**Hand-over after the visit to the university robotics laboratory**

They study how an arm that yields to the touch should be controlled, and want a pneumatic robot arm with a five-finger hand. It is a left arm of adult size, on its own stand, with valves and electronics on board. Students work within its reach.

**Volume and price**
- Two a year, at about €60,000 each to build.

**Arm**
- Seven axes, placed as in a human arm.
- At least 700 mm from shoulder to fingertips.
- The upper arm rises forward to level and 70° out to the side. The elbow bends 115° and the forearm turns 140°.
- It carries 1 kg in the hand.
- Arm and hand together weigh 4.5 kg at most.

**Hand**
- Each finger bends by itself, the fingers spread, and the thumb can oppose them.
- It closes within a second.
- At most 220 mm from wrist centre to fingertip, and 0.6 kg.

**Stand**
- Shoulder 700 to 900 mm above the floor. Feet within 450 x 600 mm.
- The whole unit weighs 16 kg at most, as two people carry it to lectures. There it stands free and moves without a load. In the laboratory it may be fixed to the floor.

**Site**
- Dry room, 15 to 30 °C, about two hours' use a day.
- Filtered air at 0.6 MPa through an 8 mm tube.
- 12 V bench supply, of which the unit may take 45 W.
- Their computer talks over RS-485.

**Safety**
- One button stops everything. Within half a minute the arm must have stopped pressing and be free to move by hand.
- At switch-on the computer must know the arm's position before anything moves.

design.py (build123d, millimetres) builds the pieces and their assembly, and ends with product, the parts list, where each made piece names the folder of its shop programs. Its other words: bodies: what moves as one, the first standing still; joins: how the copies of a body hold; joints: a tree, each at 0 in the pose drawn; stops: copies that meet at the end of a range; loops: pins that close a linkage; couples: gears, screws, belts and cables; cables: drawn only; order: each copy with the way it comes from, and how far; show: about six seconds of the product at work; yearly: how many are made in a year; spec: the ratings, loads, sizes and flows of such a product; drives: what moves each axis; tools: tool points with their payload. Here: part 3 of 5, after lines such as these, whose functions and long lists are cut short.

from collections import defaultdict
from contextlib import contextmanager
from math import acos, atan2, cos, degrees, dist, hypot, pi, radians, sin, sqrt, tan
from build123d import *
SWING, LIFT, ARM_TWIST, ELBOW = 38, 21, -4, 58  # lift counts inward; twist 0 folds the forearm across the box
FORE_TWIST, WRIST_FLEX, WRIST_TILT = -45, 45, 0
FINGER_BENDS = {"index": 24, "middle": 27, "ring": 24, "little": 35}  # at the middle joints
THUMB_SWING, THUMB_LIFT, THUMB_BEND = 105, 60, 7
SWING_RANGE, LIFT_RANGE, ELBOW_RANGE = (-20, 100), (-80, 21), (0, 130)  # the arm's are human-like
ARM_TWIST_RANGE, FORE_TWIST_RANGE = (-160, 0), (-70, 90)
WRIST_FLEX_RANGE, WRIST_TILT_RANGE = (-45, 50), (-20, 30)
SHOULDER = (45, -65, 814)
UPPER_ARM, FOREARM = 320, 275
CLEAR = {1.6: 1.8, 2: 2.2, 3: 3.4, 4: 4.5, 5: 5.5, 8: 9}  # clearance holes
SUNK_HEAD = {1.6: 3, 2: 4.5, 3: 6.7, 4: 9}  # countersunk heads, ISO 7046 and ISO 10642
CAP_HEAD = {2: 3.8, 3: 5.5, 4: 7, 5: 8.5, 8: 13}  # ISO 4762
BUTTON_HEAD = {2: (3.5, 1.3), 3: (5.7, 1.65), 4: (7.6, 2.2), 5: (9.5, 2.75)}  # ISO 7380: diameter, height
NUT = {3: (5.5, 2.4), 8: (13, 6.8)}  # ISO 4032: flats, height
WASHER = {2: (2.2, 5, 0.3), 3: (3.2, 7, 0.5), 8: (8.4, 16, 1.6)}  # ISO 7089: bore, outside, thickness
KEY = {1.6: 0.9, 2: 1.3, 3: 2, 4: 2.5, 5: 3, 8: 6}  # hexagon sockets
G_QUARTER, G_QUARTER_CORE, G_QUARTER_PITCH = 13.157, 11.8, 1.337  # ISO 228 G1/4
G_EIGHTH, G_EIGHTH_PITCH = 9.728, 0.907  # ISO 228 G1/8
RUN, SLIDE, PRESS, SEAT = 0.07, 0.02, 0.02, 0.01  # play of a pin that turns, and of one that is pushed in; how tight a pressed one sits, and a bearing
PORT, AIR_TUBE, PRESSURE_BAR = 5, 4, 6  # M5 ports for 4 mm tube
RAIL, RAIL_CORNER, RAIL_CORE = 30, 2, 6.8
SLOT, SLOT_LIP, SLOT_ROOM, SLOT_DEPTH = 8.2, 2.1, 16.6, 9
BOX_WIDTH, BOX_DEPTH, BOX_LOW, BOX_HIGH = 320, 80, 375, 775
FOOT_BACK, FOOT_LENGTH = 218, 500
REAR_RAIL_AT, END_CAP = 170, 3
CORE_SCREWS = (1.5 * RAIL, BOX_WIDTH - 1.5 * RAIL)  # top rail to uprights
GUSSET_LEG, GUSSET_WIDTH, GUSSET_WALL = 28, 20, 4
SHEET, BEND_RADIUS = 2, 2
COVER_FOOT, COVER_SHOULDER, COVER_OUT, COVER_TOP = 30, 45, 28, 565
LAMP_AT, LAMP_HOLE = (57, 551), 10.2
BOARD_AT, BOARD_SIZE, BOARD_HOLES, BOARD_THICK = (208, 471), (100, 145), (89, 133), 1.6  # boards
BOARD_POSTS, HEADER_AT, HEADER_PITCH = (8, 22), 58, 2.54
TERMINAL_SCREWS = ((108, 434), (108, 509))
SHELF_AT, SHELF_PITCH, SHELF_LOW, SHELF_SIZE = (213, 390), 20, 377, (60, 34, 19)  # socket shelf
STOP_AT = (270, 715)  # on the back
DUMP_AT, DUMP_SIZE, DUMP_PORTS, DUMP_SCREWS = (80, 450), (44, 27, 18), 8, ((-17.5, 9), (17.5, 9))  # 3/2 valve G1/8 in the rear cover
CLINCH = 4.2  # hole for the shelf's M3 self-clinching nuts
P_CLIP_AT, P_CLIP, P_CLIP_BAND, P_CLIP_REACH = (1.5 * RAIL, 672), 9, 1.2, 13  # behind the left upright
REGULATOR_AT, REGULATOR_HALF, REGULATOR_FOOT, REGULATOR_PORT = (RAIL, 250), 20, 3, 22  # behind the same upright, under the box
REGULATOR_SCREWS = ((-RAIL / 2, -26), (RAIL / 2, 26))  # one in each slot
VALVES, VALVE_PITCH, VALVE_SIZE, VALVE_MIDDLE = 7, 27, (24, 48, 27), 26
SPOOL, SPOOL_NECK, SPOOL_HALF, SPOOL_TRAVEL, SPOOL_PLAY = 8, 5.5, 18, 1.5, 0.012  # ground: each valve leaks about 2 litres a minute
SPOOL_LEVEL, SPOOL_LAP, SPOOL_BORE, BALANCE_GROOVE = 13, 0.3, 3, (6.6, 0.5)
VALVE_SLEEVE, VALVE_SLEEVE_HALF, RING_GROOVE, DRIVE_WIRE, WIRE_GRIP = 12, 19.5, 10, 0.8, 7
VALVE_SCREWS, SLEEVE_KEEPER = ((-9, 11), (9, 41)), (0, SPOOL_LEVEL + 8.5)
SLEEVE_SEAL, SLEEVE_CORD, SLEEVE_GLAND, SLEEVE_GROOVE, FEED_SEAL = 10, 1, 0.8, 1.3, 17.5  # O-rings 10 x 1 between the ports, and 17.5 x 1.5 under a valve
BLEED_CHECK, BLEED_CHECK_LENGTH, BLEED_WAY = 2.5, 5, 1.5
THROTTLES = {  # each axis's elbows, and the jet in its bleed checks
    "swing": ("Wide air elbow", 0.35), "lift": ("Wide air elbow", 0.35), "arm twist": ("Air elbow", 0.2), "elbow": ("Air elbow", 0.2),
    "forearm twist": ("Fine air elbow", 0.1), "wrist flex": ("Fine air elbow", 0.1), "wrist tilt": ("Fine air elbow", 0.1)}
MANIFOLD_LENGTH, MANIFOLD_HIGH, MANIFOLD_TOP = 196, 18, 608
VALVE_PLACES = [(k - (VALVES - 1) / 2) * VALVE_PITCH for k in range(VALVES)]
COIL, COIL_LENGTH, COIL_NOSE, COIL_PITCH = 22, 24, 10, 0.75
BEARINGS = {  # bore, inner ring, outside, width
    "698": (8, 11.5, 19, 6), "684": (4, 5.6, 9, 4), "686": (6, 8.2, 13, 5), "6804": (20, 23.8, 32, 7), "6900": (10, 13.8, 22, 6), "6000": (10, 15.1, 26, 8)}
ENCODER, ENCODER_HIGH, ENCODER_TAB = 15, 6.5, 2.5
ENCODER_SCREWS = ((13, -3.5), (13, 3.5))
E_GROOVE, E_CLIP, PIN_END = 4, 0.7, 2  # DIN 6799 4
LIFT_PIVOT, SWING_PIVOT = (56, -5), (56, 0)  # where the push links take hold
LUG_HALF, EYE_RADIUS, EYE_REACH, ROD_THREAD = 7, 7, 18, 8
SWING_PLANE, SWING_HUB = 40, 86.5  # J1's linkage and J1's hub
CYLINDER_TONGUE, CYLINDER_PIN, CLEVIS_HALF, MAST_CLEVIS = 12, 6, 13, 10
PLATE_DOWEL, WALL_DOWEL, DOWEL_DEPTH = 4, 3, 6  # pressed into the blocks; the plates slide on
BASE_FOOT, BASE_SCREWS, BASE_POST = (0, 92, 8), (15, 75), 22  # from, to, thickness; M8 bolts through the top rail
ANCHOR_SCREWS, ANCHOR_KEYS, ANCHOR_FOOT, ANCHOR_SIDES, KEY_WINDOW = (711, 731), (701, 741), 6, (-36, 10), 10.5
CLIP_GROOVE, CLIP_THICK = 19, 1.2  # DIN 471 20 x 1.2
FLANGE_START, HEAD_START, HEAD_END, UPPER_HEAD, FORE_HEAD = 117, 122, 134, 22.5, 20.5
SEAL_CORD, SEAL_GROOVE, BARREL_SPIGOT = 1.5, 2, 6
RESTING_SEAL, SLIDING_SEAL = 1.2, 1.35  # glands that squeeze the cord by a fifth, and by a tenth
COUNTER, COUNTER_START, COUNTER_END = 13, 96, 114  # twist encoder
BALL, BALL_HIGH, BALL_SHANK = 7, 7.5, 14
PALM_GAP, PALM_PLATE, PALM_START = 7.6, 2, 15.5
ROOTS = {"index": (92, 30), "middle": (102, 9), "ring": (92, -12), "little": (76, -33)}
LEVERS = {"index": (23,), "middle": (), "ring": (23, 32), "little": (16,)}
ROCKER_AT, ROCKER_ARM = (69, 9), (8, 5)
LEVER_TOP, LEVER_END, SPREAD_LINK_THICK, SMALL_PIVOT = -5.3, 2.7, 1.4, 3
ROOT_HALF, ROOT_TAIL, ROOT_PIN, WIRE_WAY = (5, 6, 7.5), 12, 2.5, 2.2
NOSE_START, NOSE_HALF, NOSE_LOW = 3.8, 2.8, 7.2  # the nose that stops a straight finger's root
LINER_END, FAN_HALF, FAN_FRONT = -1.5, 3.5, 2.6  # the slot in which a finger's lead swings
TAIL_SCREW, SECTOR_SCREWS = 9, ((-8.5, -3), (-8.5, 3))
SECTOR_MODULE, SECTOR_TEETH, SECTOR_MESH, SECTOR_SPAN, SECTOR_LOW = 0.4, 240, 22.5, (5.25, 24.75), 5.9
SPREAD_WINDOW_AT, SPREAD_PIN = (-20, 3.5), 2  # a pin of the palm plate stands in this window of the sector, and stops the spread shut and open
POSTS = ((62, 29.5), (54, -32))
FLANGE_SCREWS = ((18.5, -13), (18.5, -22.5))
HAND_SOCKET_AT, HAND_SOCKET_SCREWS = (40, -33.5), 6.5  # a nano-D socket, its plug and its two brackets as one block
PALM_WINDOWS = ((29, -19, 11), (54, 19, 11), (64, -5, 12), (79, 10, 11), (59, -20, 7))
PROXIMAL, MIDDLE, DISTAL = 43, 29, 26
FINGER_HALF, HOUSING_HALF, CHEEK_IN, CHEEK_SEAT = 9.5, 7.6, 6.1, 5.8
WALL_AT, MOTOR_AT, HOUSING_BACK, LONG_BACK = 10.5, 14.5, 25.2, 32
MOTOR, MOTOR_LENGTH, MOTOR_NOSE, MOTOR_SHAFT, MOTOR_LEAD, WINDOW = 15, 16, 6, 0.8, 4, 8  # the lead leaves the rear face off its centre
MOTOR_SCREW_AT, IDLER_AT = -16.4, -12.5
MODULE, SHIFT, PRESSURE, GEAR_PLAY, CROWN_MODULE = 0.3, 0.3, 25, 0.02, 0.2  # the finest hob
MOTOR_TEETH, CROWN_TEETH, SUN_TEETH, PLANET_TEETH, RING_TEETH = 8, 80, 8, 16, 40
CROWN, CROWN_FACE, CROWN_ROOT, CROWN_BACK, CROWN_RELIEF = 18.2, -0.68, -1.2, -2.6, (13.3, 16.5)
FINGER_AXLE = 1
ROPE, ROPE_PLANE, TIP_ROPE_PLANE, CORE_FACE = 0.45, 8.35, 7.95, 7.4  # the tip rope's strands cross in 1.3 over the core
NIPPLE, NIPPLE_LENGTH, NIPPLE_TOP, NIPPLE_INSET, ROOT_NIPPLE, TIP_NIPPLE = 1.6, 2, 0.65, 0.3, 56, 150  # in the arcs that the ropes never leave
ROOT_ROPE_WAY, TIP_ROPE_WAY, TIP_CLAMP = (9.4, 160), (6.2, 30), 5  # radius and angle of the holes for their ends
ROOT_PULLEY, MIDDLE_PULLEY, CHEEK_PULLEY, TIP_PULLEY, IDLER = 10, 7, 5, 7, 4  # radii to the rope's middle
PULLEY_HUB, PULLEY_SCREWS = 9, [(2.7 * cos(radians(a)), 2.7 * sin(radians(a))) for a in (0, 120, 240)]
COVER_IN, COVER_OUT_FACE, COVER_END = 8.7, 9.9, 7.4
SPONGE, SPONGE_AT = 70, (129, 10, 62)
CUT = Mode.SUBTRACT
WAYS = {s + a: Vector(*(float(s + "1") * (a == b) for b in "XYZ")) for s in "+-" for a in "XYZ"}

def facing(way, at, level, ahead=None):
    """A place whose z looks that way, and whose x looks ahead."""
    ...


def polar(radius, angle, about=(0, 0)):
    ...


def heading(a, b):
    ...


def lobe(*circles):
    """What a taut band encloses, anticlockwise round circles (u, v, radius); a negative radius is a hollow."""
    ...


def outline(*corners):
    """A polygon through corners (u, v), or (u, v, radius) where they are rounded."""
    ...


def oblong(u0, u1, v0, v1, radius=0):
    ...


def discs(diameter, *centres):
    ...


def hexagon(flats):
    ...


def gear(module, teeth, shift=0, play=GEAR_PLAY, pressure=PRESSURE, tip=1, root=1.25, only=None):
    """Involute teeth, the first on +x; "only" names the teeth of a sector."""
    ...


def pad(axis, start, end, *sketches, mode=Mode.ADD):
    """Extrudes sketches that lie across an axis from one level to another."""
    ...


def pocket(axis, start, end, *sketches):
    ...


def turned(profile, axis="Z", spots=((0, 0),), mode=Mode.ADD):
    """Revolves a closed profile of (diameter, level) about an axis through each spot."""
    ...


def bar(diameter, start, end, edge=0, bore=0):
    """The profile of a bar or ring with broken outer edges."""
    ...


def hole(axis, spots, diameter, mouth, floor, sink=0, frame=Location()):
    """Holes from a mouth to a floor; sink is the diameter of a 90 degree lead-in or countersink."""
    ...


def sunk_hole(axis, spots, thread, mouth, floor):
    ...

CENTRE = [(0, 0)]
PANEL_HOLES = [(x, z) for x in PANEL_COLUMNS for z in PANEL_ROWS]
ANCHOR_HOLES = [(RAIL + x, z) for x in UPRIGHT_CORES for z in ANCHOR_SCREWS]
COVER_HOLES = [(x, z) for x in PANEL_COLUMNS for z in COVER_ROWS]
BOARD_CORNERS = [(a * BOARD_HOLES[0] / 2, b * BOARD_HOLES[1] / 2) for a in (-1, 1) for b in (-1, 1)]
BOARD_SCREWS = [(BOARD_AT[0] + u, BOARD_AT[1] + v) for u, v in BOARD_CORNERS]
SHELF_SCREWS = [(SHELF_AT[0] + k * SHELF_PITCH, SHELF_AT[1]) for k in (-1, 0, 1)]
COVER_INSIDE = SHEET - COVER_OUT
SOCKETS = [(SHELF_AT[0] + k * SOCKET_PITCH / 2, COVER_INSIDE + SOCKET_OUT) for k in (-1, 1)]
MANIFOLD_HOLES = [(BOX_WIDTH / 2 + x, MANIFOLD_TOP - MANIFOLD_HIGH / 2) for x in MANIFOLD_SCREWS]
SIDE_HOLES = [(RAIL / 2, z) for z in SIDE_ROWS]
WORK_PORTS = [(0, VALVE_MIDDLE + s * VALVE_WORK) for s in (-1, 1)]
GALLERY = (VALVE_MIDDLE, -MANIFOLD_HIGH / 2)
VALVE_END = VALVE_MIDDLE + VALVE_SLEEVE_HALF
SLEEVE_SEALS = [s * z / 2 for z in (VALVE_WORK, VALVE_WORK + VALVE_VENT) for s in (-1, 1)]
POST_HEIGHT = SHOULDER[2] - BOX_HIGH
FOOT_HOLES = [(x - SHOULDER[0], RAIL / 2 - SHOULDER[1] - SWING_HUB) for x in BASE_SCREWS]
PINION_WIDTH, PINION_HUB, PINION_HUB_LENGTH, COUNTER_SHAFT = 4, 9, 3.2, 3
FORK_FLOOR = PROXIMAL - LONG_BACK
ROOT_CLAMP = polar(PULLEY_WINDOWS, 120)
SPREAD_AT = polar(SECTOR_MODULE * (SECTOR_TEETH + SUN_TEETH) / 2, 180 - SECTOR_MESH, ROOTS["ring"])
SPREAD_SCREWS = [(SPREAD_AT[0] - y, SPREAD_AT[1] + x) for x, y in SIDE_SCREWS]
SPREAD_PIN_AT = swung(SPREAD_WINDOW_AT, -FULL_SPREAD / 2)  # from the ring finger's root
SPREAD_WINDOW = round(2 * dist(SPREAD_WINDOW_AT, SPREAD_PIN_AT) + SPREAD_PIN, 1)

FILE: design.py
PLATE_SCREWS = [*FLANGE_SCREWS, *POSTS, (ROOTS["middle"][0] - TAIL_SCREW, ROOTS["middle"][1]), *[(HAND_SOCKET_AT[0] + s * HAND_SOCKET_SCREWS, HAND_SOCKET_AT[1]) for s in (-1, 1)]]


def palm_plate(side):
    tab = {name: (*at, 3.4) for name, at in ROOTS.items()}
    inner, outer = side * PALM_GAP, side * (PALM_GAP + PALM_PLATE)
    pad("Z", inner, outer, lobe((PALM_START + 2, -24, 2), (33, -32, 6), (*POSTS[1], 5), (64, -35.9, -3), tab["little"], (66, -24, -3.2), (74, -18.8, 2), (80.5, -17, -3), tab["ring"],
                                (82.5, -4.3, -3.2), (93, 2, -3), tab["middle"], (93, 16, -3), (82, 21.8, -3.2), tab["index"], (46, 29.6, 3.8), (39.2, -5.4, -3), (PALM_START + 2, -11.2, 2)))
    hole("Z", ROOTS.values(), ROOT_PIN + RUN, outer, inner)
    hole("Z", [SPREAD_AT], FINGER_AXLE + 0.05, outer, inner)
    sunk_hole("Z", PLATE_SCREWS, 2, outer, inner)
    sunk_hole("Z", SPREAD_SCREWS, 1.6, outer, inner)
    for x, y, diameter in PALM_WINDOWS:
        hole("Z", [(x, y)], diameter, outer, inner)


def make_palm_plate():
    with BuildPart() as part:
        palm_plate(1)
        hole("Z", [SPREAD_PIN_AT], SPREAD_PIN - PRESS, PALM_GAP + PALM_PLATE, PALM_GAP, frame=Pos(*ROOTS["ring"]))
    return part.part


def make_back_plate():
    with BuildPart() as part:
        palm_plate(-1)
        hole("Z", [ROCKER_AT], 2, -PALM_GAP - PALM_PLATE, -PALM_GAP)
    return part.part


def make_palm_post():
    with BuildPart() as part:
        turned(bar(5, -PALM_GAP, PALM_GAP, 0.3))
        for side in (-1, 1):
            hole("Z", CENTRE, 2, side * PALM_GAP, side * (PALM_GAP - 5.5))
    return part.part


def root_block(finger):
    """Turns between the palm plates; the root axes cross in its wire way, whose front half is a slot for the lead to swing in.

    The slot's edges are broken and polished, and the lead's six wires lie in a silicone sleeve.
    The fork's floor meets the nose when the finger is straight, so a push on its tip bypasses the rope: 21 N there press the nose with 250 N, 19 MPa."""
    long, wide, high = ROOT_HALF
    with BuildPart() as part:
        pad("Z", -high, high, oblong(-long, long, -wide, wide, 1))
        pad("Z", -FINGER_HALF, LEVER_TOP, oblong(NOSE_START, FORK_FLOOR - 1, -NOSE_HALF, NOSE_HALF))
        pad("Z", -FINGER_HALF, -NOSE_LOW, oblong(NOSE_START, FORK_FLOOR, -NOSE_HALF, NOSE_HALF))  # reaches over the fork's bush
        if LEVERS[finger]:
            pad("Z", -high, LEVER_TOP, lobe((-max(LEVERS[finger]), 0, LEVER_END), (0, 0, 4)))
            hole("Z", [(-x, 0) for x in LEVERS[finger]], 2, LEVER_TOP, -high)
        if finger == "ring":
            pad("Z", -high, SECTOR_LOW, oblong(-ROOT_TAIL, 0, -5.2, 5.2, 1))
            hole("Z", SECTOR_SCREWS, 1.6, SECTOR_LOW, SECTOR_LOW - 4)
        if finger == "middle":
            pad("Z", -PALM_GAP, PALM_GAP, oblong(-ROOT_TAIL, -long, -3.5, 3.5, 1))
            pad("Z", -high, high, oblong(-long - 1, 0, -3.5, 3.5))
            for side in (-1, 1):
                hole("Z", [(-TAIL_SCREW, 0)], 2, side * PALM_GAP, side * (PALM_GAP - 5.5))
        hole("Z", CENTRE, ROOT_PIN - PRESS, high, -high)
        hole("Y", CENTRE, ROOT_PIN - PRESS, wide, wide - 4)
        hole("Y", PULLEY_SCREWS, 1.6, -wide, 3.4 - wide)
        pocket("X", LINER_END, long, lobe(*[(0, s * (FAN_HALF - WIRE_WAY / 2), WIRE_WAY / 2) for s in (-1, 1)]))
        pocket("X", FAN_FRONT, long, oblong(-WIRE_WAY / 2, WIRE_WAY / 2, 0, high))
        hole("X", CENTRE, WIRE_WAY, -ROOT_TAIL, LINER_END)
    return part.part


def make_index_block():
    return root_block("index")


def make_middle_block():
    return root_block("middle")


def make_ring_block():
    return root_block("ring")


def make_little_block():
    return root_block("little")


SECTOR_TIP = SECTOR_MODULE * (SECTOR_TEETH / 2 + 1 - SHIFT)
SECTOR_HIGH = ROOT_HALF[2]


def sector_blank():
    low, high = (polar(SECTOR_TIP + 1, 180 - a) for a in SECTOR_SPAN)
    with BuildPart() as part:
        pad("Z", SECTOR_LOW, SECTOR_HIGH, outline(low, (-35, low[1], 6), (-ROOT_TAIL, -5.2, 3), (-5.1, -5.2, 1), (-5.1, 5.2, 1), (-ROOT_TAIL, 5.2, 3), high, polar(SECTOR_TIP + 2, 180 - sum(SECTOR_SPAN) / 2)))
        pad("Z", SECTOR_LOW, SECTOR_HIGH, discs(2 * SECTOR_TIP), mode=Mode.INTERSECT)
        sunk_hole("Z", SECTOR_SCREWS, 1.6, SECTOR_HIGH, SECTOR_LOW)
        for x, y, diameter in ((-39.5, 10.8, 8), (-29.5, 7.5, 7), (*SPREAD_WINDOW_AT, SPREAD_WINDOW)):
            hole("Z", [(x, y)], diameter, SECTOR_HIGH, SECTOR_LOW)
    return part.part


def make_sector_gear():
    step = 360 / SECTOR_TEETH
    teeth = range(int((180 - SECTOR_SPAN[1]) / step) - 2, int((180 - SECTOR_SPAN[0]) / step) + 3)
    with BuildPart() as gaps:
        pad("Z", SECTOR_LOW, SECTOR_HIGH, oblong(-SECTOR_TIP - 1, -40, 0, 30))
        pocket("Z", SECTOR_LOW, SECTOR_HIGH, gear(SECTOR_MODULE, SECTOR_TEETH, -SHIFT, only=teeth), discs(2 * SECTOR_TIP - 3))
    with BuildPart() as part:
        add(sector_blank())
        add(gaps.part, mode=CUT)
    return part.part


ROCKER_ENDS = [(s * ROCKER_ARM[0], s * ROCKER_ARM[1]) for s in (1, -1)]
ROCKER_LINK = dist((ROOTS["index"][0] - LEVERS["index"][0], ROOTS["index"][1]), (ROCKER_AT[0] + ROCKER_ARM[0], ROCKER_AT[1] + ROCKER_ARM[1]))
LITTLE_LINK = ROOTS["ring"][1] - ROOTS["little"][1]


def make_rocker():
    with BuildPart() as part:
        pad("Z", -ROOT_HALF[2], LEVER_TOP, lobe((*ROCKER_ENDS[0], LEVER_END), (0, 0, 3.6), (*ROCKER_ENDS[1], LEVER_END), (0, 0, 3.6)))
        hole("Z", ROCKER_ENDS, 2, LEVER_TOP, -ROOT_HALF[2])
        hole("Z", CENTRE, 5.3, LEVER_TOP, 1.45 - PALM_GAP)
        hole("Z", CENTRE, SMALL_PIVOT + 0.03, LEVER_TOP, -ROOT_HALF[2])
    return part.part


def spread_link(length):
    with BuildPart() as part:
        pad("Z", 0, SPREAD_LINK_THICK, lobe((0, 0, LEVER_END), (length / 2, -21.8, -20), (length, 0, LEVER_END), (length / 2, 21.8, -20)))
        hole("Z", [(0, 0), (length, 0)], SMALL_PIVOT + 0.03, SPREAD_LINK_THICK, 0)
    return part.part


def make_rocker_link():
    return spread_link(ROCKER_LINK)


def make_little_link():
    return spread_link(LITTLE_LINK)


# ================================================================ bought parts
def shank(thread, length):
    return [(thread, 0), (thread, 0.12 * thread - length), (0.76 * thread, -length), (0, -length)]


def make_screw(kind, thread, length):
    """Cap, button, sunk or set screw; its origin is the face that bears, or the top if it lies flush."""
    top = {"Cap": thread, "Button": BUTTON_HEAD.get(thread, (0, 0))[1]}.get(kind, 0)
    with BuildPart() as part:
        if kind == "Cap":
            turned([(0, top), (CAP_HEAD[thread] - 0.2 * thread, top), (CAP_HEAD[thread], 0.9 * top), (CAP_HEAD[thread], 0), *shank(thread, length)])
        elif kind == "Button":
            head = BUTTON_HEAD[thread][0]
            turned([(0, top), (0.45 * head, top), (0.9 * head, 0.4 * top), (head, 0.15 * top), (head, 0), *shank(thread, length)])
        elif kind == "Sunk":
            turned([(0, 0), (SUNK_HEAD[thread], 0), (thread, (thread - SUNK_HEAD[thread]) / 2), *shank(thread, length)[1:]])
        else:
            turned([(0, 0), *shank(thread, length)])
        pocket("Z", top, top - 0.4 * thread, hexagon(KEY[thread] * (0.75 if kind == "Set" else 1)))
    return part.part


def make_nut(thread):
    flats, high = NUT[thread]
    with BuildPart() as part:
        pad("Z", 0, high, hexagon(flats))
        hole("Z", CENTRE, thread, high, 0)
    return part.part


def make_shoulder_screw():
    with BuildPart() as part:
        turned([(0, 2.3), (4.4, 2.3), (5, 2), (5, 1.5), (SMALL_PIVOT, 1.5), (SMALL_PIVOT, 0), *shank(2, 2)])
        pocket("Z", 2.3, 1.6, hexagon(KEY[2]))
    return part.part


def make_e_clip():
    with BuildPart() as part:
        pad("Z", 0, E_CLIP, discs(9))
        pocket("Z", 0, E_CLIP, discs(E_GROOVE), oblong(-1.65, 1.65, 0, 5))
    return part.part


def make_clinch_nut():
    with BuildPart() as part:
        turned([(3, -0.9), (CLINCH, -0.9), (CLINCH, 0), (6.3, 0), (6.3, 1.5), (3, 1.5)])
    return part.part


P_CLIP_MIDDLE = (-P_CLIP_REACH, P_CLIP / 2 + P_CLIP_BAND)


def make_p_clip():
    """Drawn closed; origin under its screw."""
    with BuildPart() as part:
        pad("Y", -6, 6, discs(P_CLIP + 2 * P_CLIP_BAND, P_CLIP_MIDDLE), oblong(-P_CLIP_REACH, 6, 0, 2 * P_CLIP_BAND))
        hole("Y", [P_CLIP_MIDDLE], P_CLIP, -6, 6)
        hole("Z", CENTRE, 5.3, 2 * P_CLIP_BAND, 0)
    return part.part


def make_dowel(diameter, length):
    with BuildPart() as part:
        turned(bar(diameter, 0, length, diameter / 10))
    return part.part


def make_sleeve(bore, outside, length, edge=0):
    with BuildPart() as part:
        turned(bar(outside, 0, length, edge, bore))
    return part.part


def make_inner_ring(size):
    bore, ring, _, width = BEARINGS[size]
    return make_sleeve(bore, ring, width)


def make_outer_ring(size):
    _, ring, outside, width = BEARINGS[size]
    with BuildPart() as part:
        turned(bar(outside, 0, width, 0.3, ring + 0.1))
        for start in (0, width - 0.3):
            turned(bar(outside - (outside - ring) * 0.4, start, start + 0.3), mode=CUT)  # shields
    return part.part


def make_o_ring(bore, cord=SEAL_CORD):
    with BuildPart() as part:
        Torus((bore + cord) / 2, cord / 2)
    return part.part


def make_circlip():
    inner = CLIP_GROOVE / 2
    with BuildPart() as part:
        pad("Z", 0, CLIP_THICK, discs(2 * inner + 4.2, (0, 0.5)), oblong(-5.8, 5.8, -inner - 3, -6, 1))
        pocket("Z", 0, CLIP_THICK, discs(CLIP_GROOVE), oblong(-1.8, 1.8, -inner - 4, 0), discs(2, (-3.8, -10.9), (3.8, -10.9)))
    return part.part


def make_hammer_nut():
    """For slot 8; drawn turned and tight, its shoulders on z = 0."""
    with BuildPart() as part:
        pad("X", -3.9, 3.9, outline((-8, 0), (-8, -2.4), (-6.2, -4.2), (6.2, -4.2), (8, -2.4), (8, 0)))
        pad("Z", -4.2, 0, outline((-3.9, -8, 3.5), (3.9, -8), (3.9, 8, 3.5), (-3.9, 8)), mode=Mode.INTERSECT)
        pad("Z", 0, 1.6, outline((-3.9, -3.9, 3.8), (3.9, -3.9), (3.9, 3.9, 3.8), (-3.9, 3.9)))
        hole("Z", CENTRE, 5, 1.6, -4.2)
    return part.part


def make_gusset():
    half = GUSSET_WIDTH / 2
    with BuildPart() as part:
        pad("Y", -half, half, outline((0, 0), (GUSSET_LEG, 0), (GUSSET_LEG, GUSSET_WALL), (GUSSET_WALL, GUSSET_LEG), (0, GUSSET_LEG)))
        pocket("Y", 3 - half, half - 3, oblong(GUSSET_WALL, GUSSET_LEG, GUSSET_WALL, GUSSET_LEG))
        hole("Z", [(RAIL / 2, 0)], CLEAR[5], GUSSET_WALL, 0)
        hole("X", [(0, RAIL / 2)], CLEAR[5], GUSSET_WALL, 0)
    return part.part


def make_end_cap():
    with BuildPart() as part:
        pad("Z", 0, END_CAP, oblong(-RAIL / 2, RAIL / 2, -RAIL / 2, RAIL / 2, RAIL_CORNER))
        turned(bar(RAIL_CORE + 0.05, -8, 1, 0.5))
    return part.part


def cylinder_ports(sizes):
    """Where a bought cylinder's two ports lie along it."""
    _, _, _, rear, front, cap, *_ = sizes
    return rear + cap / 2, front - cap / 2


def make_cylinder_body(sizes, square=False):
    """Along x from its rear pivot. The ports face -y, or -z beside a square front cap."""
    bore, tube, caps, rear, front, cap, rod, _, _ = sizes
    with BuildPart() as part:
        turned(bar(tube, rear + 1, front - 1), "X")
        turned(bar(caps, rear, rear + cap, 1), "X")
        if square:
            pad("X", front - cap - 6, front, oblong(-caps / 2, caps / 2, -caps / 2, caps / 2, 3))
        else:
            turned(bar(caps, front - cap, front, 1), "X")
            turned(bar(0.6 * caps, front - 1, front + 0.3 * bore, 0.5), "X")
        if bore > 20:
            pad("Z", -CYLINDER_TONGUE / 2, CYLINDER_TONGUE / 2, lobe((0, 0, 6), (rear, -7, 0), (rear, 7, 0)))
            hole("Z", CENTRE, CYLINDER_PIN + 0.05, CYLINDER_TONGUE / 2, -CYLINDER_TONGUE / 2)
        else:
            turned(bar(4, rear - 6, rear, 0.4), "X")
        hole("X", CENTRE, bore, rear + cap, front - cap)
        hole("X", CENTRE, rod + 0.1, front - cap, front + bore)
        hole("Z" if square else "Y", [(x, 0) for x in cylinder_ports(sizes)], PORT, -caps / 2, 4.3 - caps / 2)
    return part.part


def make_cylinder_rod(sizes):
    """Drawn fully in."""
    bore, _, _, rear, front, cap, rod, stroke, shoulder = sizes
    thread, length = (ROD_THREAD, 10) if bore > 20 else (4, 6)
    with BuildPart() as part:
        turned(bar(bore - 0.1, rear + cap, front - cap - stroke), "X")
        turned(bar(rod, rear + cap, shoulder), "X")
        turned(bar(thread, shoulder - 1, shoulder + length, 0.4), "X")
    return part.part


def make_ball_stud():
    """Origin in the ball; the stud points to -z."""
    with BuildPart() as part:
        Sphere(BALL / 2)
        turned(bar(3, -BALL_HIGH - 4, 0, 0.3))
        pad("Z", -BALL_HIGH, 2 - BALL_HIGH, hexagon(5.5))
    return part.part


def make_ball_socket():
    with BuildPart() as part:
        pad("Z", -1.6, 1.6, discs(11))
        turned([(0, 4), (3.2, 4), (6, 6.5), (6, BALL_SHANK), (0, BALL_SHANK)], "X")
        Sphere(BALL / 2 + 0.02, mode=CUT)
        hole("X", CENTRE, 4, BALL_SHANK, BALL_SHANK - 7)
    return part.part


FITTING_AXIS, FITTING_REACH, FITTING_HIGH = 9, 15, 15

def make_air_elbow(jet, thread=PORT, tube=AIR_TUBE, scale=1):
    """Push-in elbow with a jet in its thread's tip; its tube leaves along +x."""
    axis, reach, body = FITTING_AXIS * scale, FITTING_REACH * scale, tube + 4.5
    with BuildPart() as part:
        turned([(0, axis + body / 2 - 0.3), (body - 2.5, axis + body / 2 - 0.3), (body - 0.5, axis + body / 2 - 1.3), (body - 0.5, 1), (thread, 1), (thread, -4 * scale), (0, -4 * scale)])
        pad("Z", 0, 3 * scale, hexagon(thread + 3.5))
        turned([(0, 0), (body - 1, 0), (body, 5), (body, reach - 2), (body - 2.5, reach - 2), (body - 2.5, reach - 1), (body - 0.5, reach - 1), (body - 0.5, reach), (0, reach)], "X", [(0, axis)])
        hole("Z", CENTRE, 0.6 * tube, 1 - 4 * scale, axis + 1)
        hole("Z", CENTRE, jet, -4 * scale, 0)
        hole("X", [(0, axis)], 0.5 * tube, reach, 0)
        hole("X", [(0, axis)], tube + 0.2, reach, 4)
    return part.part


def make_bleed_check():
    """Drawn shut; it opens toward -z."""
    with BuildPart() as part:
        turned(bar(BLEED_CHECK, 0, BLEED_CHECK_LENGTH, 0.2))
        hole("Z", CENTRE, BLEED_WAY, 0, 1)
        hole("Z", CENTRE, BLEED_WAY, BLEED_CHECK_LENGTH, BLEED_CHECK_LENGTH - 1)
    return part.part


def make_air_fitting():
    with BuildPart() as part:
        turned([(2.4, -4), (PORT, -4), (PORT, 0), (8.5, 0), (8.5, FITTING_HIGH - 2), (6, FITTING_HIGH - 2), (6, FITTING_HIGH - 1), (8, FITTING_HIGH - 1), (8, FITTING_HIGH), (AIR_TUBE + 0.2, FITTING_HIGH), (AIR_TUBE + 0.2, 4), (2.4, 4)])
        pad("Z", 0, 3, hexagon(9))
        hole("Z", CENTRE, 2.4, 4, -4)
    return part.part


DUMP_END, DUMP_SIDE, DUMP_AXIS = (size / 2 for size in DUMP_SIZE)
DUMP_COVER, DUMP_PILOT, DUMP_COIL, DUMP_THREAD, DUMP_FITTING = 5, 12, 26, 8, 21
DUMP_MOUTHS = ((0, 1), (-DUMP_PORTS, -1), (DUMP_PORTS, -1))  # outlet, supply and exhaust: where along it, and on which side
DUMP_GLAND = (DUMP_END + DUMP_PILOT + DUMP_COIL + 8, DUMP_SIDE + 14, DUMP_AXIS)


def make_dump_valve():
    with BuildPart() as part:
        pad("X", -DUMP_END, DUMP_END, oblong(-DUMP_SIDE, DUMP_SIDE, 0, DUMP_SIZE[2], 1))
        dump_end(DUMP_COVER, -1)
        hole("Z", DUMP_SCREWS, 3.3, DUMP_SIZE[2], 0)
        for x, side in DUMP_MOUTHS:
            hole("Y", [(x, DUMP_AXIS)], G_EIGHTH, side * DUMP_SIDE, side * (DUMP_SIDE - DUMP_THREAD))
    return part.part


def dump_end(long, side):
    """The valve's end cover, or its pilot block."""
    pad("X", side * DUMP_END, side * (DUMP_END + long), oblong(0.5 - DUMP_SIDE, DUMP_SIDE - 0.5, 0.3, DUMP_SIZE[2] - 0.3, 1))


def make_dump_coil():
    """With the pilot block, the plug and the plug's gland."""
    start, top = DUMP_END + DUMP_PILOT, DUMP_SIDE - 1
    with BuildPart() as part:
        dump_end(DUMP_PILOT, 1)
        pad("Z", 0.2, DUMP_SIZE[2] - 0.2, oblong(start, start + DUMP_COIL, top - DUMP_COIL, top, 0.8))
        pad("Z", 1, DUMP_SIZE[2] - 1, oblong(start + 1, start + DUMP_COIL, top - 1, top + DUMP_COIL, 0.8))
        turned(bar(13, start + DUMP_COIL - 1, DUMP_GLAND[0], 0.8), "X", [DUMP_GLAND[1:]])
        turned(bar(12, start + DUMP_COIL - 1, start + DUMP_COIL + 4, 0.8), "X", [(top - DUMP_COIL / 2, DUMP_AXIS)])
    return part.part


def make_dump_fitting():
    with BuildPart() as part:
        turned([(0, -6), (G_EIGHTH, -6), (G_EIGHTH, 0), (13.8, 0), (13.8, DUMP_FITTING - 2.5), (11, DUMP_FITTING - 2.5), (11, DUMP_FITTING - 1), (13, DUMP_FITTING - 1), (13, DUMP_FITTING), (0, DUMP_FITTING)])
        pad("Z", 0, 5, hexagon(14))
        hole("Z", CENTRE, 6, DUMP_FITTING, -6)
        hole("Z", CENTRE, 8.2, DUMP_FITTING, 2.5)
    return part.part


def make_silencer():
    with BuildPart() as part:
        turned([(0, -6), (G_EIGHTH, -6), (G_EIGHTH, 0), (11, 0), (11, 4), (8, 18), (0, 18)])
        pad("Z", 0, 4, hexagon(12))
        hole("Z", CENTRE, 6, -6, 15)
    return part.part


def make_regulator():
    """With its foot plate, gauge and key-locked cap; the ports lie along y."""
    half = REGULATOR_HALF
    with BuildPart() as part:
        pad("Z", 0, REGULATOR_FOOT, oblong(-22, 22, -33, 33, 2))
        pad("Z", 1, 42, oblong(-half, half, -half, half, 3))
        turned(bar(34, 41, 70, 1))
        turned(bar(26, half - 1, half + 12, 0.8), "X", [(0, 24)])
        hole("Z", REGULATOR_SCREWS, CLEAR[5], REGULATOR_FOOT, 0)
        for side in (-1, 1):
            hole("Y", [(0, REGULATOR_PORT)], G_EIGHTH, side * half, side * (half - DUMP_THREAD))
    return part.part


def make_plug():
    with BuildPart() as part:
        turned([(0, 3), (17, 3), (17, 0), *shank(G_QUARTER, 8)])
        pocket("Z", 3, -2, hexagon(6))
    return part.part


def make_encoder_body():
    with BuildPart() as part:
        turned(bar(ENCODER, 0, ENCODER_HIGH, 0.5))
        pad("Z", 0, ENCODER_TAB, oblong(0, ENCODER_SCREWS[0][0] + 2.6, -5.8, 5.8, 1.5))
        hole("Z", CENTRE, 8.4, 0, 5.5)
        hole("Z", ENCODER_SCREWS, CLEAR[2], ENCODER_TAB, 0)
    return part.part


def make_counter_body():
    with BuildPart() as part:
        turned(bar(COUNTER, COUNTER_START, COUNTER_END, 0.4))
        hole("Z", CENTRE, COUNTER_SHAFT + 0.05, COUNTER_END, COUNTER_END - 8)
    return part.part


def make_motor_case():
    with BuildPart() as part:
        turned(bar(MOTOR, -MOTOR_LENGTH, 0, 0.3))
        turned(bar(MOTOR_NOSE, -1, 1, 0.2))
        hole("Z", CENTRE, MOTOR_SHAFT + 0.05, 1, -10)
    return part.part


def make_motor_rotor():
    start = MOTOR_AT - CROWN / 2 - 0.3
    with BuildPart() as part:
        turned(bar(MOTOR_SHAFT, -9.9, start))
        pad("Z", start, start + 1.4, gear(CROWN_MODULE, MOTOR_TEETH, SHIFT, pressure=20, tip=0.95))
    return part.part


def make_coil():
    with BuildPart() as part:
        turned(bar(COIL, 0, COIL_LENGTH, 0.8))
        turned(bar(COIL_NOSE, -5, 1, 0.6))
        hole("Z", CENTRE, 5.1, -5, 4)
        hole("Z", CENTRE, 14.2, 4, 16 + 2 * SPOOL_TRAVEL)
    return part.part


PLUNGER_TIP = 5.5


def make_plunger():
    with BuildPart() as part:
        turned(bar(14, 4 + SPOOL_TRAVEL, 16 + SPOOL_TRAVEL))
        turned(bar(5, -PLUNGER_TIP, 6))
        hole("Z", CENTRE, DRIVE_WIRE + 0.1, -PLUNGER_TIP, 0)
    return part.part


def make_standoff(length, stud):
    with BuildPart() as part:
        pad("Z", 0, length, hexagon(5.5))
        if stud:
            turned(bar(3, -stud, 1, 0.3))
        hole("Z", CENTRE, 3, length, length - 8)
    return part.part


def make_hand_socket():
    with BuildPart() as part:
        pad("Z", -PALM_GAP, PALM_GAP, oblong(-9.5, 9.5, -3.5, 3.5, 1))
        pad("Y", -3.5, -12, oblong(-4.5, 4.5, -6, 6, 2))  # the keyed plug
        for side in (-1, 1):
            hole("Z", [(s * HAND_SOCKET_SCREWS, 0) for s in (-1, 1)], 2, side * PALM_GAP, side * (PALM_GAP - 5.5))
    return part.part


def make_panel_part(thread, head, high, deep, panel_nut=False):
    """A lamp, socket or button body: a head on the panel's face, and a threaded barrel behind it."""
    with BuildPart() as part:
        if panel_nut:
            pad("Z", -SHEET, -SHEET - 2, hexagon(thread + 3))
            hole("Z", CENTRE, thread, 0, -deep)
        else:
            turned([(0, high), (head - 1.2, high), (head, high - 0.6), (head, 0), (thread, 0), (thread, -deep), (0, -deep)])
            hole("Z", CENTRE, 0.75 * head, high, 0.5)
    return part.part


def make_lamp_lens():
    with BuildPart() as part:
        turned(bar(9.75, 0.5, 5.5))
        fillet(part.edges().group_by(Axis.Z)[-1], 3)
    return part.part


def make_stop_head():
    with BuildPart() as part:
        turned(bar(30, 13, 27))
        fillet(part.edges().group_by(Axis.Z)[-1], 7)
        turned(bar(14.9, 4.5, 14))
    return part.part


def make_terminal_block():
    half = (TERMINAL_SCREWS[1][1] - TERMINAL_SCREWS[0][1]) / 2
    with BuildPart() as part:
        pad("Z", 0, 14, oblong(-half - 6, half + 6, -11, 11, 2))
        pocket("Z", 14, 8, *[oblong(x - 3.3, x + 3.3, -11, 11) for x in range(-28, 29, 8)])
        pad("Z", 8, 10, discs(5, *[(x, y) for x in range(-28, 29, 8) for y in (-6, 6)]))
        hole("Z", [(-half, 0), (half, 0)], 3, 0, 9)
    return part.part


def rope(plane, first, *others):
    """A figure of eight round pulleys (x, radius). After the first, one strand passes over the other; they are drawn as one"""
    half, (x, radius) = ROPE / 2, others[0]
    lean = (first + radius) / x
    crossing = first / lean
    with BuildPart() as part:
        for grow, mode in ((half, Mode.ADD), (-half, CUT)):
            far = [(u, 0, r + grow) for u, r in others]
            tips = [(crossing + s * half / lean, 0, 0) if grow < 0 else (crossing, 0, half) for s in (-1, 1)]
            pad("Z", plane - half, plane + half, lobe((0, 0, first + grow), tips[0]), lobe(tips[1], *far, *far[-2::-1]), mode=mode)
    return part.part


def make_root_rope():
    return rope(-ROPE_PLANE, ROOT_PULLEY, (PROXIMAL + IDLER_AT, IDLER), (PROXIMAL, MIDDLE_PULLEY))


def make_tip_rope():
    return rope(TIP_ROPE_PLANE, CHEEK_PULLEY, (MIDDLE, TIP_PULLEY))


def make_rope_nipple():
    """A barrel that is swaged across the middle of a rope; origin in the rope's plane."""
    with BuildPart() as part:
        turned(bar(NIPPLE, NIPPLE_TOP - NIPPLE_LENGTH, NIPPLE_TOP, 0.1))
        pocket("Y", -NIPPLE, NIPPLE, oblong(0, NIPPLE_INSET + 0.25, -0.25, 0.25))
    return part.part


def make_root_rope_ends():
    """From the hole in the pulley's flange, one round each side of the screw."""
    with BuildPart() as part:
        pad("Z", -COVER_OUT_FACE - ROPE, -COVER_OUT_FACE, lobe((*polar(*ROOT_ROPE_WAY), ROPE + 0.05), (*ROOT_CLAMP, CLEAR[2] / 2 + ROPE)))
        pocket("Z", -COVER_OUT_FACE - ROPE, -COVER_OUT_FACE, discs(CLEAR[2], ROOT_CLAMP))
        pad("Z", -COVER_OUT_FACE, -ROPE_PLANE - ROPE / 2, discs(2 * ROPE, polar(*ROOT_ROPE_WAY)))
    return part.part


def make_tip_rope_ends():
    """Side by side, drawn as one"""
    with BuildPart() as part:
        turned(bar(2 * ROPE, 1, TIP_ROPE_PLANE - ROPE / 2), spots=[polar(*TIP_ROPE_WAY)])
    return part.part


def make_cable_tie():
    with BuildPart() as part:
        pad("Z", -2, 2, oblong(-10.6, 10.6, -7.4, 7.4, 3.5), oblong(-2.5, 2.5, 7, 11, 0.6))
        pocket("Z", -2, 2, oblong(-9.6, 9.6, -6.4, 6.4, 2.5))
    return part.part


def make_sponge():
    with BuildPart() as part:
        Sphere(SPONGE / 2)
    return part.part


# ================================================================ where each copy sits, what it moves with, and when it goes in
PLACES, BODIES = defaultdict(list), defaultdict(list, stand=[])
JOINS, JOINTS, LOOPS, COUPLES, DRIVES, STOPS, FLOWS, ORDER, CABLES = ([] for _ in range(9))
BENCHES, SCREWS, DOWELS, PORTS = [ORDER], {}, {}, defaultdict(list)
WORLD = HERE = Location()


def spot(frame, *at):
    return list((frame * Pos(*at)).position)


def toward(frame, way):
    return list((frame * Pos(WAYS.get(way, way))).position - frame.position)


def at(frame, where, angle=0, level=0):
    return frame * Pos(*where, level) * Rot(0, 0, angle)


def meet(a, from_a, b, from_b):
    """The pin that two links share, to the right of the line from a to b."""
    return polar(from_a, heading(a, b) - degrees(acos((from_a**2 + dist(a, b) ** 2 - from_b**2) / (2 * from_a * dist(a, b)))), a)


def put(name, body, *places):
    copies = [f"{name}-{len(PLACES[name]) + k + 1}" for k in range(len(places))]
    PLACES[name] += places
    BODIES[body] += copies
    return copies


def step(copies, frame=None, way=None, travel=40, **more):
    """The way in is one direction of the frame, or a list of moves (direction, length) from the place outward."""
    if isinstance(way, list):
        more["path"] = [[round(v * length, 4) for v in toward(frame, move)] for move, length in way]
    elif way:
        more.update({"from": toward(frame, way), "travel": travel})
    BENCHES[-1].append({"put": copies, **more})


def fit(name, body, frame, way=None, *places, travel=40, **more):
    """Puts copies at places in a frame, in one step; gives the first copy's name."""
    copies = put(name, body, *[frame * place for place in places or [HERE]])
    step(copies, frame, way, travel, **more)
    return copies[0]


@contextmanager
def group(name, frame=None, way=None, travel=60):
    BENCHES.append([])
    yield
    steps = BENCHES.pop()
    BENCHES[-1].append({"group": name, "steps": steps})
    step(["@" + name], frame, way, travel)


def screws(kind, thread, length, body, frame, way, spots, level, then=None):
    name = f"{kind} screw M{thread}x{length}"
    SCREWS[name] = kind, thread, length
    return fit(name, body, frame, [(way, length + 20), then] if then else way, *[facing(way, s, level) for s in spots], travel=length + 5)


def nuts(thread, body, frame, way, spots, level):
    fit(f"Washer M{thread}", body, frame, way, *[facing(way, s, level) for s in spots], travel=15)
    fit(f"Nut M{thread}", body, frame, way, *[facing(way, s, level) * Pos(0, 0, WASHER[thread][2]) for s in spots], travel=15)


def dowel(diameter, length, body, frame, way, where, start, host, join="press"):
    name = f"Dowel {diameter}x{length}"
    DOWELS[name] = diameter, length
    copy = fit(name, body, frame, way, facing(way, where, start), travel=length + 10)
    JOINS.append([copy, host, join])
    return copy


def plate_dowels(diameter, body, frame, spots, face, host):
    side = 1 if face > 0 else -1
    for where in spots:
        dowel(diameter, 2 * DOWEL_DEPTH, body, frame, "+Z" if side > 0 else "-Z", where, face - side * DOWEL_DEPTH, host)


def bearing(size, inner_body, outer_body, frame, way, place, seat=None, travel=15):
    rings = put(f"Bearing {size} inner ring", inner_body, frame * place) + put(f"Bearing {size} outer ring", outer_body, frame * place)
    step(rings, frame, way, travel)
    if seat:
        JOINS.append([rings[1], seat, "press"])
    return rings


def joint(name, on, moves, frame, axis="+Z", span=None, now=0, kind="hinge", **more):
    JOINTS.append({"name": name, "type": kind, "on": on, "moves": moves, "at": spot(frame, 0, 0, 0), "axis": toward(frame, axis), **more})
    if span:
        JOINTS[-1]["range"] = [round(end - now, 2) for end in span]


def stops(name, ends, now, *between):
    STOPS.extend({"joint": name, "at": end - now, "between": list(between)} for end in ends)


def pin(first, second, frame, **more):
    LOOPS.append({"between": [first, second], "at": spot(frame, 0, 0, 0), "axis": toward(frame, "+Z"), **more})


def couple(follows, driver, ratio, *between, **more):
    COUPLES.append({"follows": follows, "drive": driver, "ratio": ratio, "between": list(between), **more})


def drive(name, by, rated, peak, speed):
    DRIVES.append({"joint": name, "by": list(by), "rated": rated, "peak": peak, "speed": speed})


def air_elbow(axis, body, frame, way, where, level, ahead):
    place = facing(way, where, level, ahead)
    fit(THROTTLES[axis][0], body, frame, way, place, travel=12)
    PORTS[axis].append((body, frame * place))


def encoder(axis, body, frame, shaft_body, shaft):
    """A kit encoder on a plate's outer face, z = 0 of the frame."""
    with_shaft = put("Encoder disc", shaft_body, frame * Pos(0, 0, 0.5))
    step(put("Encoder", body, frame) + with_shaft, frame, "+Z", 12)
    JOINS.append([with_shaft[0], shaft, "press"])  # the disc's push-on hub
    screws("Cap", 2, 6, body, frame, "+Z", ENCODER_SCREWS, ENCODER_TAB)
    PORTS[axis + " encoder"].append((body, frame))


# ---------------------------------------------------------------- frames of the links
BASE = Pos(SHOULDER) * Pos(0, SWING_HUB, 0)
YOKE = Pos(SHOULDER) * Rot(0, 90 + SWING, 0)
SWING_LINKAGE = YOKE * Pos(0, SWING_PLANE, 0) * Rot(-90, 0, 0)
UPPER = YOKE * Rot(0, 0, LIFT)
TWIST = UPPER * Rot(ARM_TWIST, 0, 0)
ELBOW_AXIS = TWIST * Pos(UPPER_ARM, 0, 0)
FORE = ELBOW_AXIS * Rot(0, 0, ELBOW)
TURN = FORE * Rot(FORE_TWIST, 0, 0)
WRIST = TURN * Pos(FOREARM, 0, 0)
CROSS = WRIST * Rot(0, -WRIST_FLEX, 0)
HAND = CROSS * Rot(0, 0, WRIST_TILT)

CLEAR_OF_BOX, CLEAR_OF_THUMB = {"lift": -70}, {"thumb swing": -THUMB_SWING}
FLAT_HAND = {**{finger: -bend for finger, bend in FINGER_BENDS.items()}, "thumb": -THUMB_BEND, "thumb swing": 90 - THUMB_SWING}
joint("swing", "stand", "yoke", YOKE, "+Y", SWING_RANGE, SWING, after=CLEAR_OF_BOX)
joint("lift", "yoke", "upper tube", YOKE, "+Z", LIFT_RANGE, LIFT)
joint("arm twist", "upper tube", "upper arm", UPPER * Pos(HEAD_START, 0, 0), "+X", ARM_TWIST_RANGE, ARM_TWIST, after=CLEAR_OF_BOX)
joint("elbow", "upper arm", "forearm tube", ELBOW_AXIS, "+Z", ELBOW_RANGE, ELBOW)
joint("forearm twist", "forearm tube", "forearm", FORE * Pos(HEAD_START, 0, 0), "+X", FORE_TWIST_RANGE, FORE_TWIST)
joint("wrist flex", "forearm", "wrist cross", WRIST, "-Y", WRIST_FLEX_RANGE, WRIST_FLEX)
joint("wrist tilt", "wrist cross", "palm", CROSS, "+Z", WRIST_TILT_RANGE, WRIST_TILT)


# ---------------------------------------------------------------- stand and box
def slot_nuts(frame, way, level, slots):
    """Drops a hammer nut into each slot (place, direction), and turns it."""
    for where, slot in slots:
        place = frame * facing(way, where, level, slot)
        fit("Hammer nut", "stand", place, "+Z", Pos(0, 0, -SLOT_LIP), travel=10, turn={"at": spot(place, 0, 0, 0), "axis": toward(place, "+Z"), "angle": 90})


def gusset(corner, leg, other_leg, slots):
    frame = Plane(corner, x_dir=WAYS[leg], z_dir=WAYS[other_leg]).location
    aside = "+Y" if toward(frame, "+Y")[2] > -0.5 else "-Y"
    slot_nuts(frame, "+Z", 0, [((RAIL / 2, 0), slots[0])])
    slot_nuts(frame, "+X", 0, [((0, RAIL / 2), slots[1])])
    fit("Gusset", "stand", frame, (sqrt(0.5), 0, sqrt(0.5)), travel=20)
    screws("Cap", 5, 12, "stand", frame, "+Z", [(RAIL / 2, 0)], GUSSET_WALL, then=(aside, 60))
    screws("Cap", 5, 12, "stand", frame, "+X", [(0, RAIL / 2)], GUSSET_WALL, then=(aside, 60))


CLIP = facing("+Y", P_CLIP_AT, RAIL)
REGULATOR = facing("+Y", REGULATOR_AT, RAIL)
REGULATOR_OUT, REGULATOR_IN = (REGULATOR * facing(way, (0, REGULATOR_PORT), side * REGULATOR_HALF) for way, side in (("-Y", -1), ("+Y", 1)))


def build_stand():
    half, sides = RAIL / 2, ((0, "+X", "-X", 1), (BOX_WIDTH, "-X", "+X", -1))
    fit("Cross rail", "stand", WORLD, None, facing("+X", (half, half), 0))
    for x, inward, outward, sign in sides:
        foot = fit("Foot rail", "stand", WORLD, outward, facing("-Y", (x - sign * half, half), FOOT_BACK))
        for way, y in (("+Y", FOOT_BACK), ("-Y", FOOT_BACK - FOOT_LENGTH)):
            JOINS.append([fit("End cap", "stand", WORLD, way, facing(way, (x - sign * half, half), y), travel=15), foot, "press"])
        gusset((x, RAIL if sign > 0 else 0, half), inward, "+Y" if sign > 0 else "-Y", ("+X", "+Z"))
    fit("Cross rail", "stand", WORLD, "+Z", facing("+X", (REAR_RAIL_AT + half, half), 0))
    for x, inward, outward, sign in sides:
        gusset((x, REAR_RAIL_AT, half), inward, "-Y", ("+X", "+Z"))
        fit("Upright", "stand", WORLD, "+Z", facing("+Z", (x + sign * RAIL, half), RAIL, inward))
        gusset((x, half, RAIL), outward, "+Z", ("+Y", "+Z"))
        gusset((x + sign * 2 * RAIL, half, RAIL), inward, "+Z", ("+X", "+Z"))
    fit("Top rail", "stand", WORLD, "+Z", facing("+X", (half, BOX_HIGH - half), 0))
    screws("Cap", 8, 35, "stand", WORLD, "+Z", [(x, half) for x in CORE_SCREWS], BOX_HIGH - SLOT_DEPTH)
    slot_nuts(WORLD, "+Y", RAIL, [(P_CLIP_AT, "+Z")])
    fit("P-clip", "stand", CLIP, "+Z")
    screws("Button", 5, 10, "stand", CLIP, "+Z", CENTRE, 2 * P_CLIP_BAND)
    slot_nuts(REGULATOR, "+Z", 0, [(where, "+Y") for where in REGULATOR_SCREWS])
    with group("regulator", REGULATOR, "+Z", 30):
        fit("Regulator", "stand", REGULATOR)
        for mouth in (REGULATOR_OUT, REGULATOR_IN):
            fit("Dump fitting", "stand", mouth, "+Z", travel=15)
    screws("Button", 5, 10, "stand", REGULATOR, "+Z", REGULATOR_SCREWS, REGULATOR_FOOT)
    slot_nuts(WORLD, "-Y", 0, [((x, z), "+X" if z > BOX_HIGH - RAIL else "+Z") for x, z in PANEL_HOLES + ANCHOR_HOLES + COVER_HOLES])
    for x, _, outward, _ in sides:
        slot_nuts(WORLD, outward, x, [(where, "+Z") for where in SIDE_HOLES])
    fit("Front panel", "stand", WORLD, "-Y")
    screws("Button", 5, 10, "stand", WORLD, "-Y", PANEL_HOLES, -SHEET)


def build_base():
    """One bolt goes through the top rail into the upright's core, the other into a nut under the rail."""
    fit("Anchor", "stand", Pos(SHOULDER) * Pos(0, SWING_PLANE, -SWING_PIVOT[0]), "-Y")
    screws("Cap", 5, 16, "stand", WORLD, "-Y", ANCHOR_HOLES, -SHEET - ANCHOR_FOOT)
    with group("shoulder base", WORLD, "+Z", 30):
        fit("Shoulder base", "stand", BASE)
        axle = build_axle("stand", BASE * facing("+Y", (0, 0), 0, "-Z"), True)
    for length, where in zip((55, 50), FOOT_HOLES):
        screws("Cap", 8, length, "stand", BASE, "+Z", [where], BASE_FOOT[2] - POST_HEIGHT)
    nuts(8, "stand", BASE, "-Z", FOOT_HOLES[1:], -POST_HEIGHT - RAIL)
    return axle


MANIFOLD = Pos(BOX_WIDTH / 2, BOX_DEPTH - SHEET - VALVE_SIZE[1], MANIFOLD_TOP)
VALVE_AXES = ("forearm twist", "wrist flex", "wrist tilt", "elbow", "arm twist", "swing", "lift")
SUPPLY = MANIFOLD * facing("-X", GALLERY, -MANIFOLD_LENGTH / 2, "-Z")
DUMP = facing("-Y", DUMP_AT, BOX_DEPTH - SHEET)
DUMP_OUT, DUMP_IN, DUMP_VENT = (DUMP * facing("+Y" if side > 0 else "-Y", (x, DUMP_AXIS), side * DUMP_SIDE) for x, side in DUMP_MOUTHS)
STOP = facing("+Y", STOP_AT, BOX_DEPTH)
LAMP = facing("-Y", LAMP_AT, -COVER_OUT)
SOCKET_FRAMES = [facing("-Z", where, SHELF_LOW) for where in SOCKETS]
TERMINALS = facing("+Y", (TERMINAL_SCREWS[0][0], (TERMINAL_SCREWS[0][1] + TERMINAL_SCREWS[1][1]) / 2), COVER_INSIDE, "+Z")
BOARDS = [facing("+Y", BOARD_AT, COVER_INSIDE + level, "-X") for level in (BOARD_POSTS[0], sum(BOARD_POSTS) + BOARD_THICK)]


def build_valve(axis, frame):
    name, coil = axis + " spool", frame * facing("-Y", (0, SPOOL_LEVEL), 0)
    fit(f"O-ring {FEED_SEAL}", "stand", frame, "+Z", Pos(0, VALVE_MIDDLE, -RESTING_SEAL / 2), travel=5)
    with group(axis + " valve", frame, "+Z", 20):
        block, middle = fit("Valve body", "stand", frame), facing("+Y", (0, SPOOL_LEVEL), VALVE_MIDDLE)
        for where in WORK_PORTS:
            JOINS.append([fit(f"Bleed check {THROTTLES[axis][1]}", "stand", frame, "-Z", Pos(*where), travel=10), block, "press"])
        with group(axis + " sleeve", frame, "+Y", 45):
            fit("Valve sleeve", "stand", frame * middle)
            for z in SLEEVE_SEALS:
                fit(f"O-ring {SLEEVE_SEAL}", "stand", frame * middle, "+Z" if z > 0 else "-Z", Pos(0, 0, z), travel=20)
        fit("Washer M3", "stand", frame, "+Y", facing("+Y", SLEEVE_KEEPER, VALVE_END), travel=10)
        screws("Button", 3, 6, "stand", frame, "+Y", [SLEEVE_KEEPER], VALVE_END + WASHER[3][2])
        with group(axis + " coil", frame, "-Y"):
            unit = put("Voice coil", "stand", coil) + put("Coil plunger", name, coil)
            step(unit)
            wire = fit("Drive wire", name, frame, "+Y", facing("+Y", (0, SPOOL_LEVEL), 0), travel=10)
        JOINS.extend([wire, end, "glue"] for end in (unit[1], fit("Spool", name, frame, "+Y", middle, travel=45)))
    screws("Cap", 3, 35, "stand", frame, "+Z", VALVE_SCREWS, VALVE_SIZE[2])
    fit("Air fitting", "stand", frame, "+Z", *[Pos(*where, VALVE_SIZE[2]) for where in WORK_PORTS], travel=10)
    joint(name, "stand", name, coil, "-Z", (-SPOOL_TRAVEL, SPOOL_TRAVEL), kind="slide", holds_by=unit)  # the coil's own springs centre it
    if axis == VALVE_AXES[0]:  # all seven are alike
        FLOWS.append({"of": "air", "bar": PRESSURE_BAR, "in": spot(SUPPLY, 10, 0, 1.75 * FITTING_AXIS), "out": spot(frame, *WORK_PORTS[1], VALVE_SIZE[2] + 6), "open": {name: SPOOL_TRAVEL}, "shut": {name: 0}})
    stops(name, (-SPOOL_TRAVEL, SPOOL_TRAVEL), 0, *unit[::-1])


def build_dump_valve():
    """Without current it shuts off the supply and vents the manifold."""
    with group("dump valve", DUMP, "+Z", 90):
        step(put("Dump valve", "stand", DUMP) + put("Dump coil", "stand", DUMP))
        for piece, mouth in (("Dump fitting", DUMP_OUT), ("Dump fitting", DUMP_IN), ("Silencer", DUMP_VENT)):
            fit(piece, "stand", mouth, "+Z", travel=15)
    screws("Button", 3, 25, "stand", DUMP, "-Z", DUMP_SCREWS, -SHEET)
    nuts(3, "stand", DUMP, "+Z", DUMP_SCREWS, DUMP_SIZE[2])


def build_box():
    with group("raised cover", WORLD, "-Y"):
        fit("Raised cover", "stand", WORLD)
        step(put("Lamp", "stand", LAMP) + put("Lamp lens", "stand", LAMP), LAMP, "+Z", 25)
        fit("Lamp nut", "stand", LAMP, "-Z", travel=25)
        fit("Terminal block", "stand", TERMINALS, "+Z")
        screws("Button", 3, 8, "stand", WORLD, "-Y", TERMINAL_SCREWS, -COVER_OUT)
        with group("socket shelf", WORLD, "+Y"):
            shelf = fit("Socket shelf", "stand", WORLD)
            for where in SHELF_SCREWS:
                JOINS.append([fit("Clinch nut", "stand", facing("+Y", where, COVER_INSIDE + SHEET), "+Z", travel=10), shelf, "press"])
            for frame, socket, nut in zip(SOCKET_FRAMES, ("Socket", "Data socket"), ("Panel nut", "Data socket nut")):
                fit(socket, "stand", frame, "+Z", travel=20)
                fit(nut, "stand", frame, "-Z", travel=20)
        screws("Button", 3, 6, "stand", WORLD, "-Y", SHELF_SCREWS, -COVER_OUT)
        corners = [Pos(*where) for where in BOARD_CORNERS]
        fit("Short standoff", "stand", BOARDS[0] * Pos(0, 0, -BOARD_POSTS[0]), "+Z", *corners)
        screws("Button", 3, 6, "stand", WORLD, "-Y", BOARD_SCREWS, -COVER_OUT)
        fit("Driver board", "stand", BOARDS[0], "+Z")
        fit("Long standoff", "stand", BOARDS[0] * Pos(0, 0, BOARD_THICK), "+Z", *corners)
        fit("Driver board", "stand", BOARDS[1], "+Z")
        screws("Button", 3, 6, "stand", BOARDS[1], "+Z", BOARD_CORNERS, BOARD_THICK)
    screws("Button", 5, 10, "stand", WORLD, "-Y", COVER_HOLES, -SHEET)
    with group("rear cover", WORLD, "+Y", 90):
        fit("Rear cover", "stand", WORLD)
        with group("valve block", WORLD, "-Y", 90):
            fit("Manifold", "stand", MANIFOLD)
            fit("Supply elbow", "stand", SUPPLY, "+Z", travel=15)
            fit("Plug", "stand", MANIFOLD, "+X", facing("+X", GALLERY, MANIFOLD_LENGTH / 2), travel=15)
            for axis, x in zip(VALVE_AXES, VALVE_PLACES):
                build_valve(axis, MANIFOLD * Pos(x, 0, 0))
        screws("Button", 4, 10, "stand", WORLD, "+Y", MANIFOLD_HOLES, BOX_DEPTH)
        build_dump_valve()
        unit = put("Stop button", "stand", STOP) + put("Stop head", "stop head", STOP)
        step(unit, STOP, "+Z")
        fit("Panel nut", "stand", STOP, "-Z")
        joint("stop button", "stand", "stop head", STOP, "-Z", (0, 4), kind="slide", holds_by=unit)
    for way, x in (("-X", -SHEET), ("+X", BOX_WIDTH + SHEET)):
        screws("Button", 5, 10, "stand", WORLD, way, SIDE_HOLES, x)


# ---------------------------------------------------------------- finger drives
def build_crown(name, body, frame, pinion="Sun gear"):
    """The shim is chosen at a trial fit of crown and motor, for 0.04 to 0.07 of backlash."""
    fit("Crown shim", body, frame, "+Z", Pos(0, 0, -CHEEK_IN), travel=25)
    with group(name + " crown", frame, "+Z", 20):
        crown = fit("Crown gear", name + " crown", frame)
        phase = 0 if pinion == "Sun gear" else 180 / SUN_TEETH - SECTOR_MESH - 90
        sun_gear = fit(pinion, name + " crown", frame, "+Z", at(HERE, (0, 0), phase, CROWN_FACE), travel=5)
    JOINS.append([sun_gear, crown, "press"])
    joint(name + " crown", body, name + " crown", frame)
    return crown, sun_gear


def build_motor(name, body, frame, crown, stall, speed):
    place = frame * facing("+X", (0, 0), -MOTOR_AT, "-Z")
    unit = put("Motor", body, place) + put("Motor rotor", name + " rotor", place)
    step(unit, frame, "-X", 20)
    screws("Set", 2, 2, body, frame, "+Y", [(MOTOR_SCREW_AT, 0)], FINGER_HALF)
    joint(name + " rotor", body, name + " rotor", place)
    couple(name + " rotor", name + " crown", -CROWN_TEETH / MOTOR_TEETH, unit[1], crown)
    drive(name, unit, round(0.4 * stall, 2), stall, speed)  # the motor bears 0.4 of its stall current for long
    PORTS[name].append((body, frame))
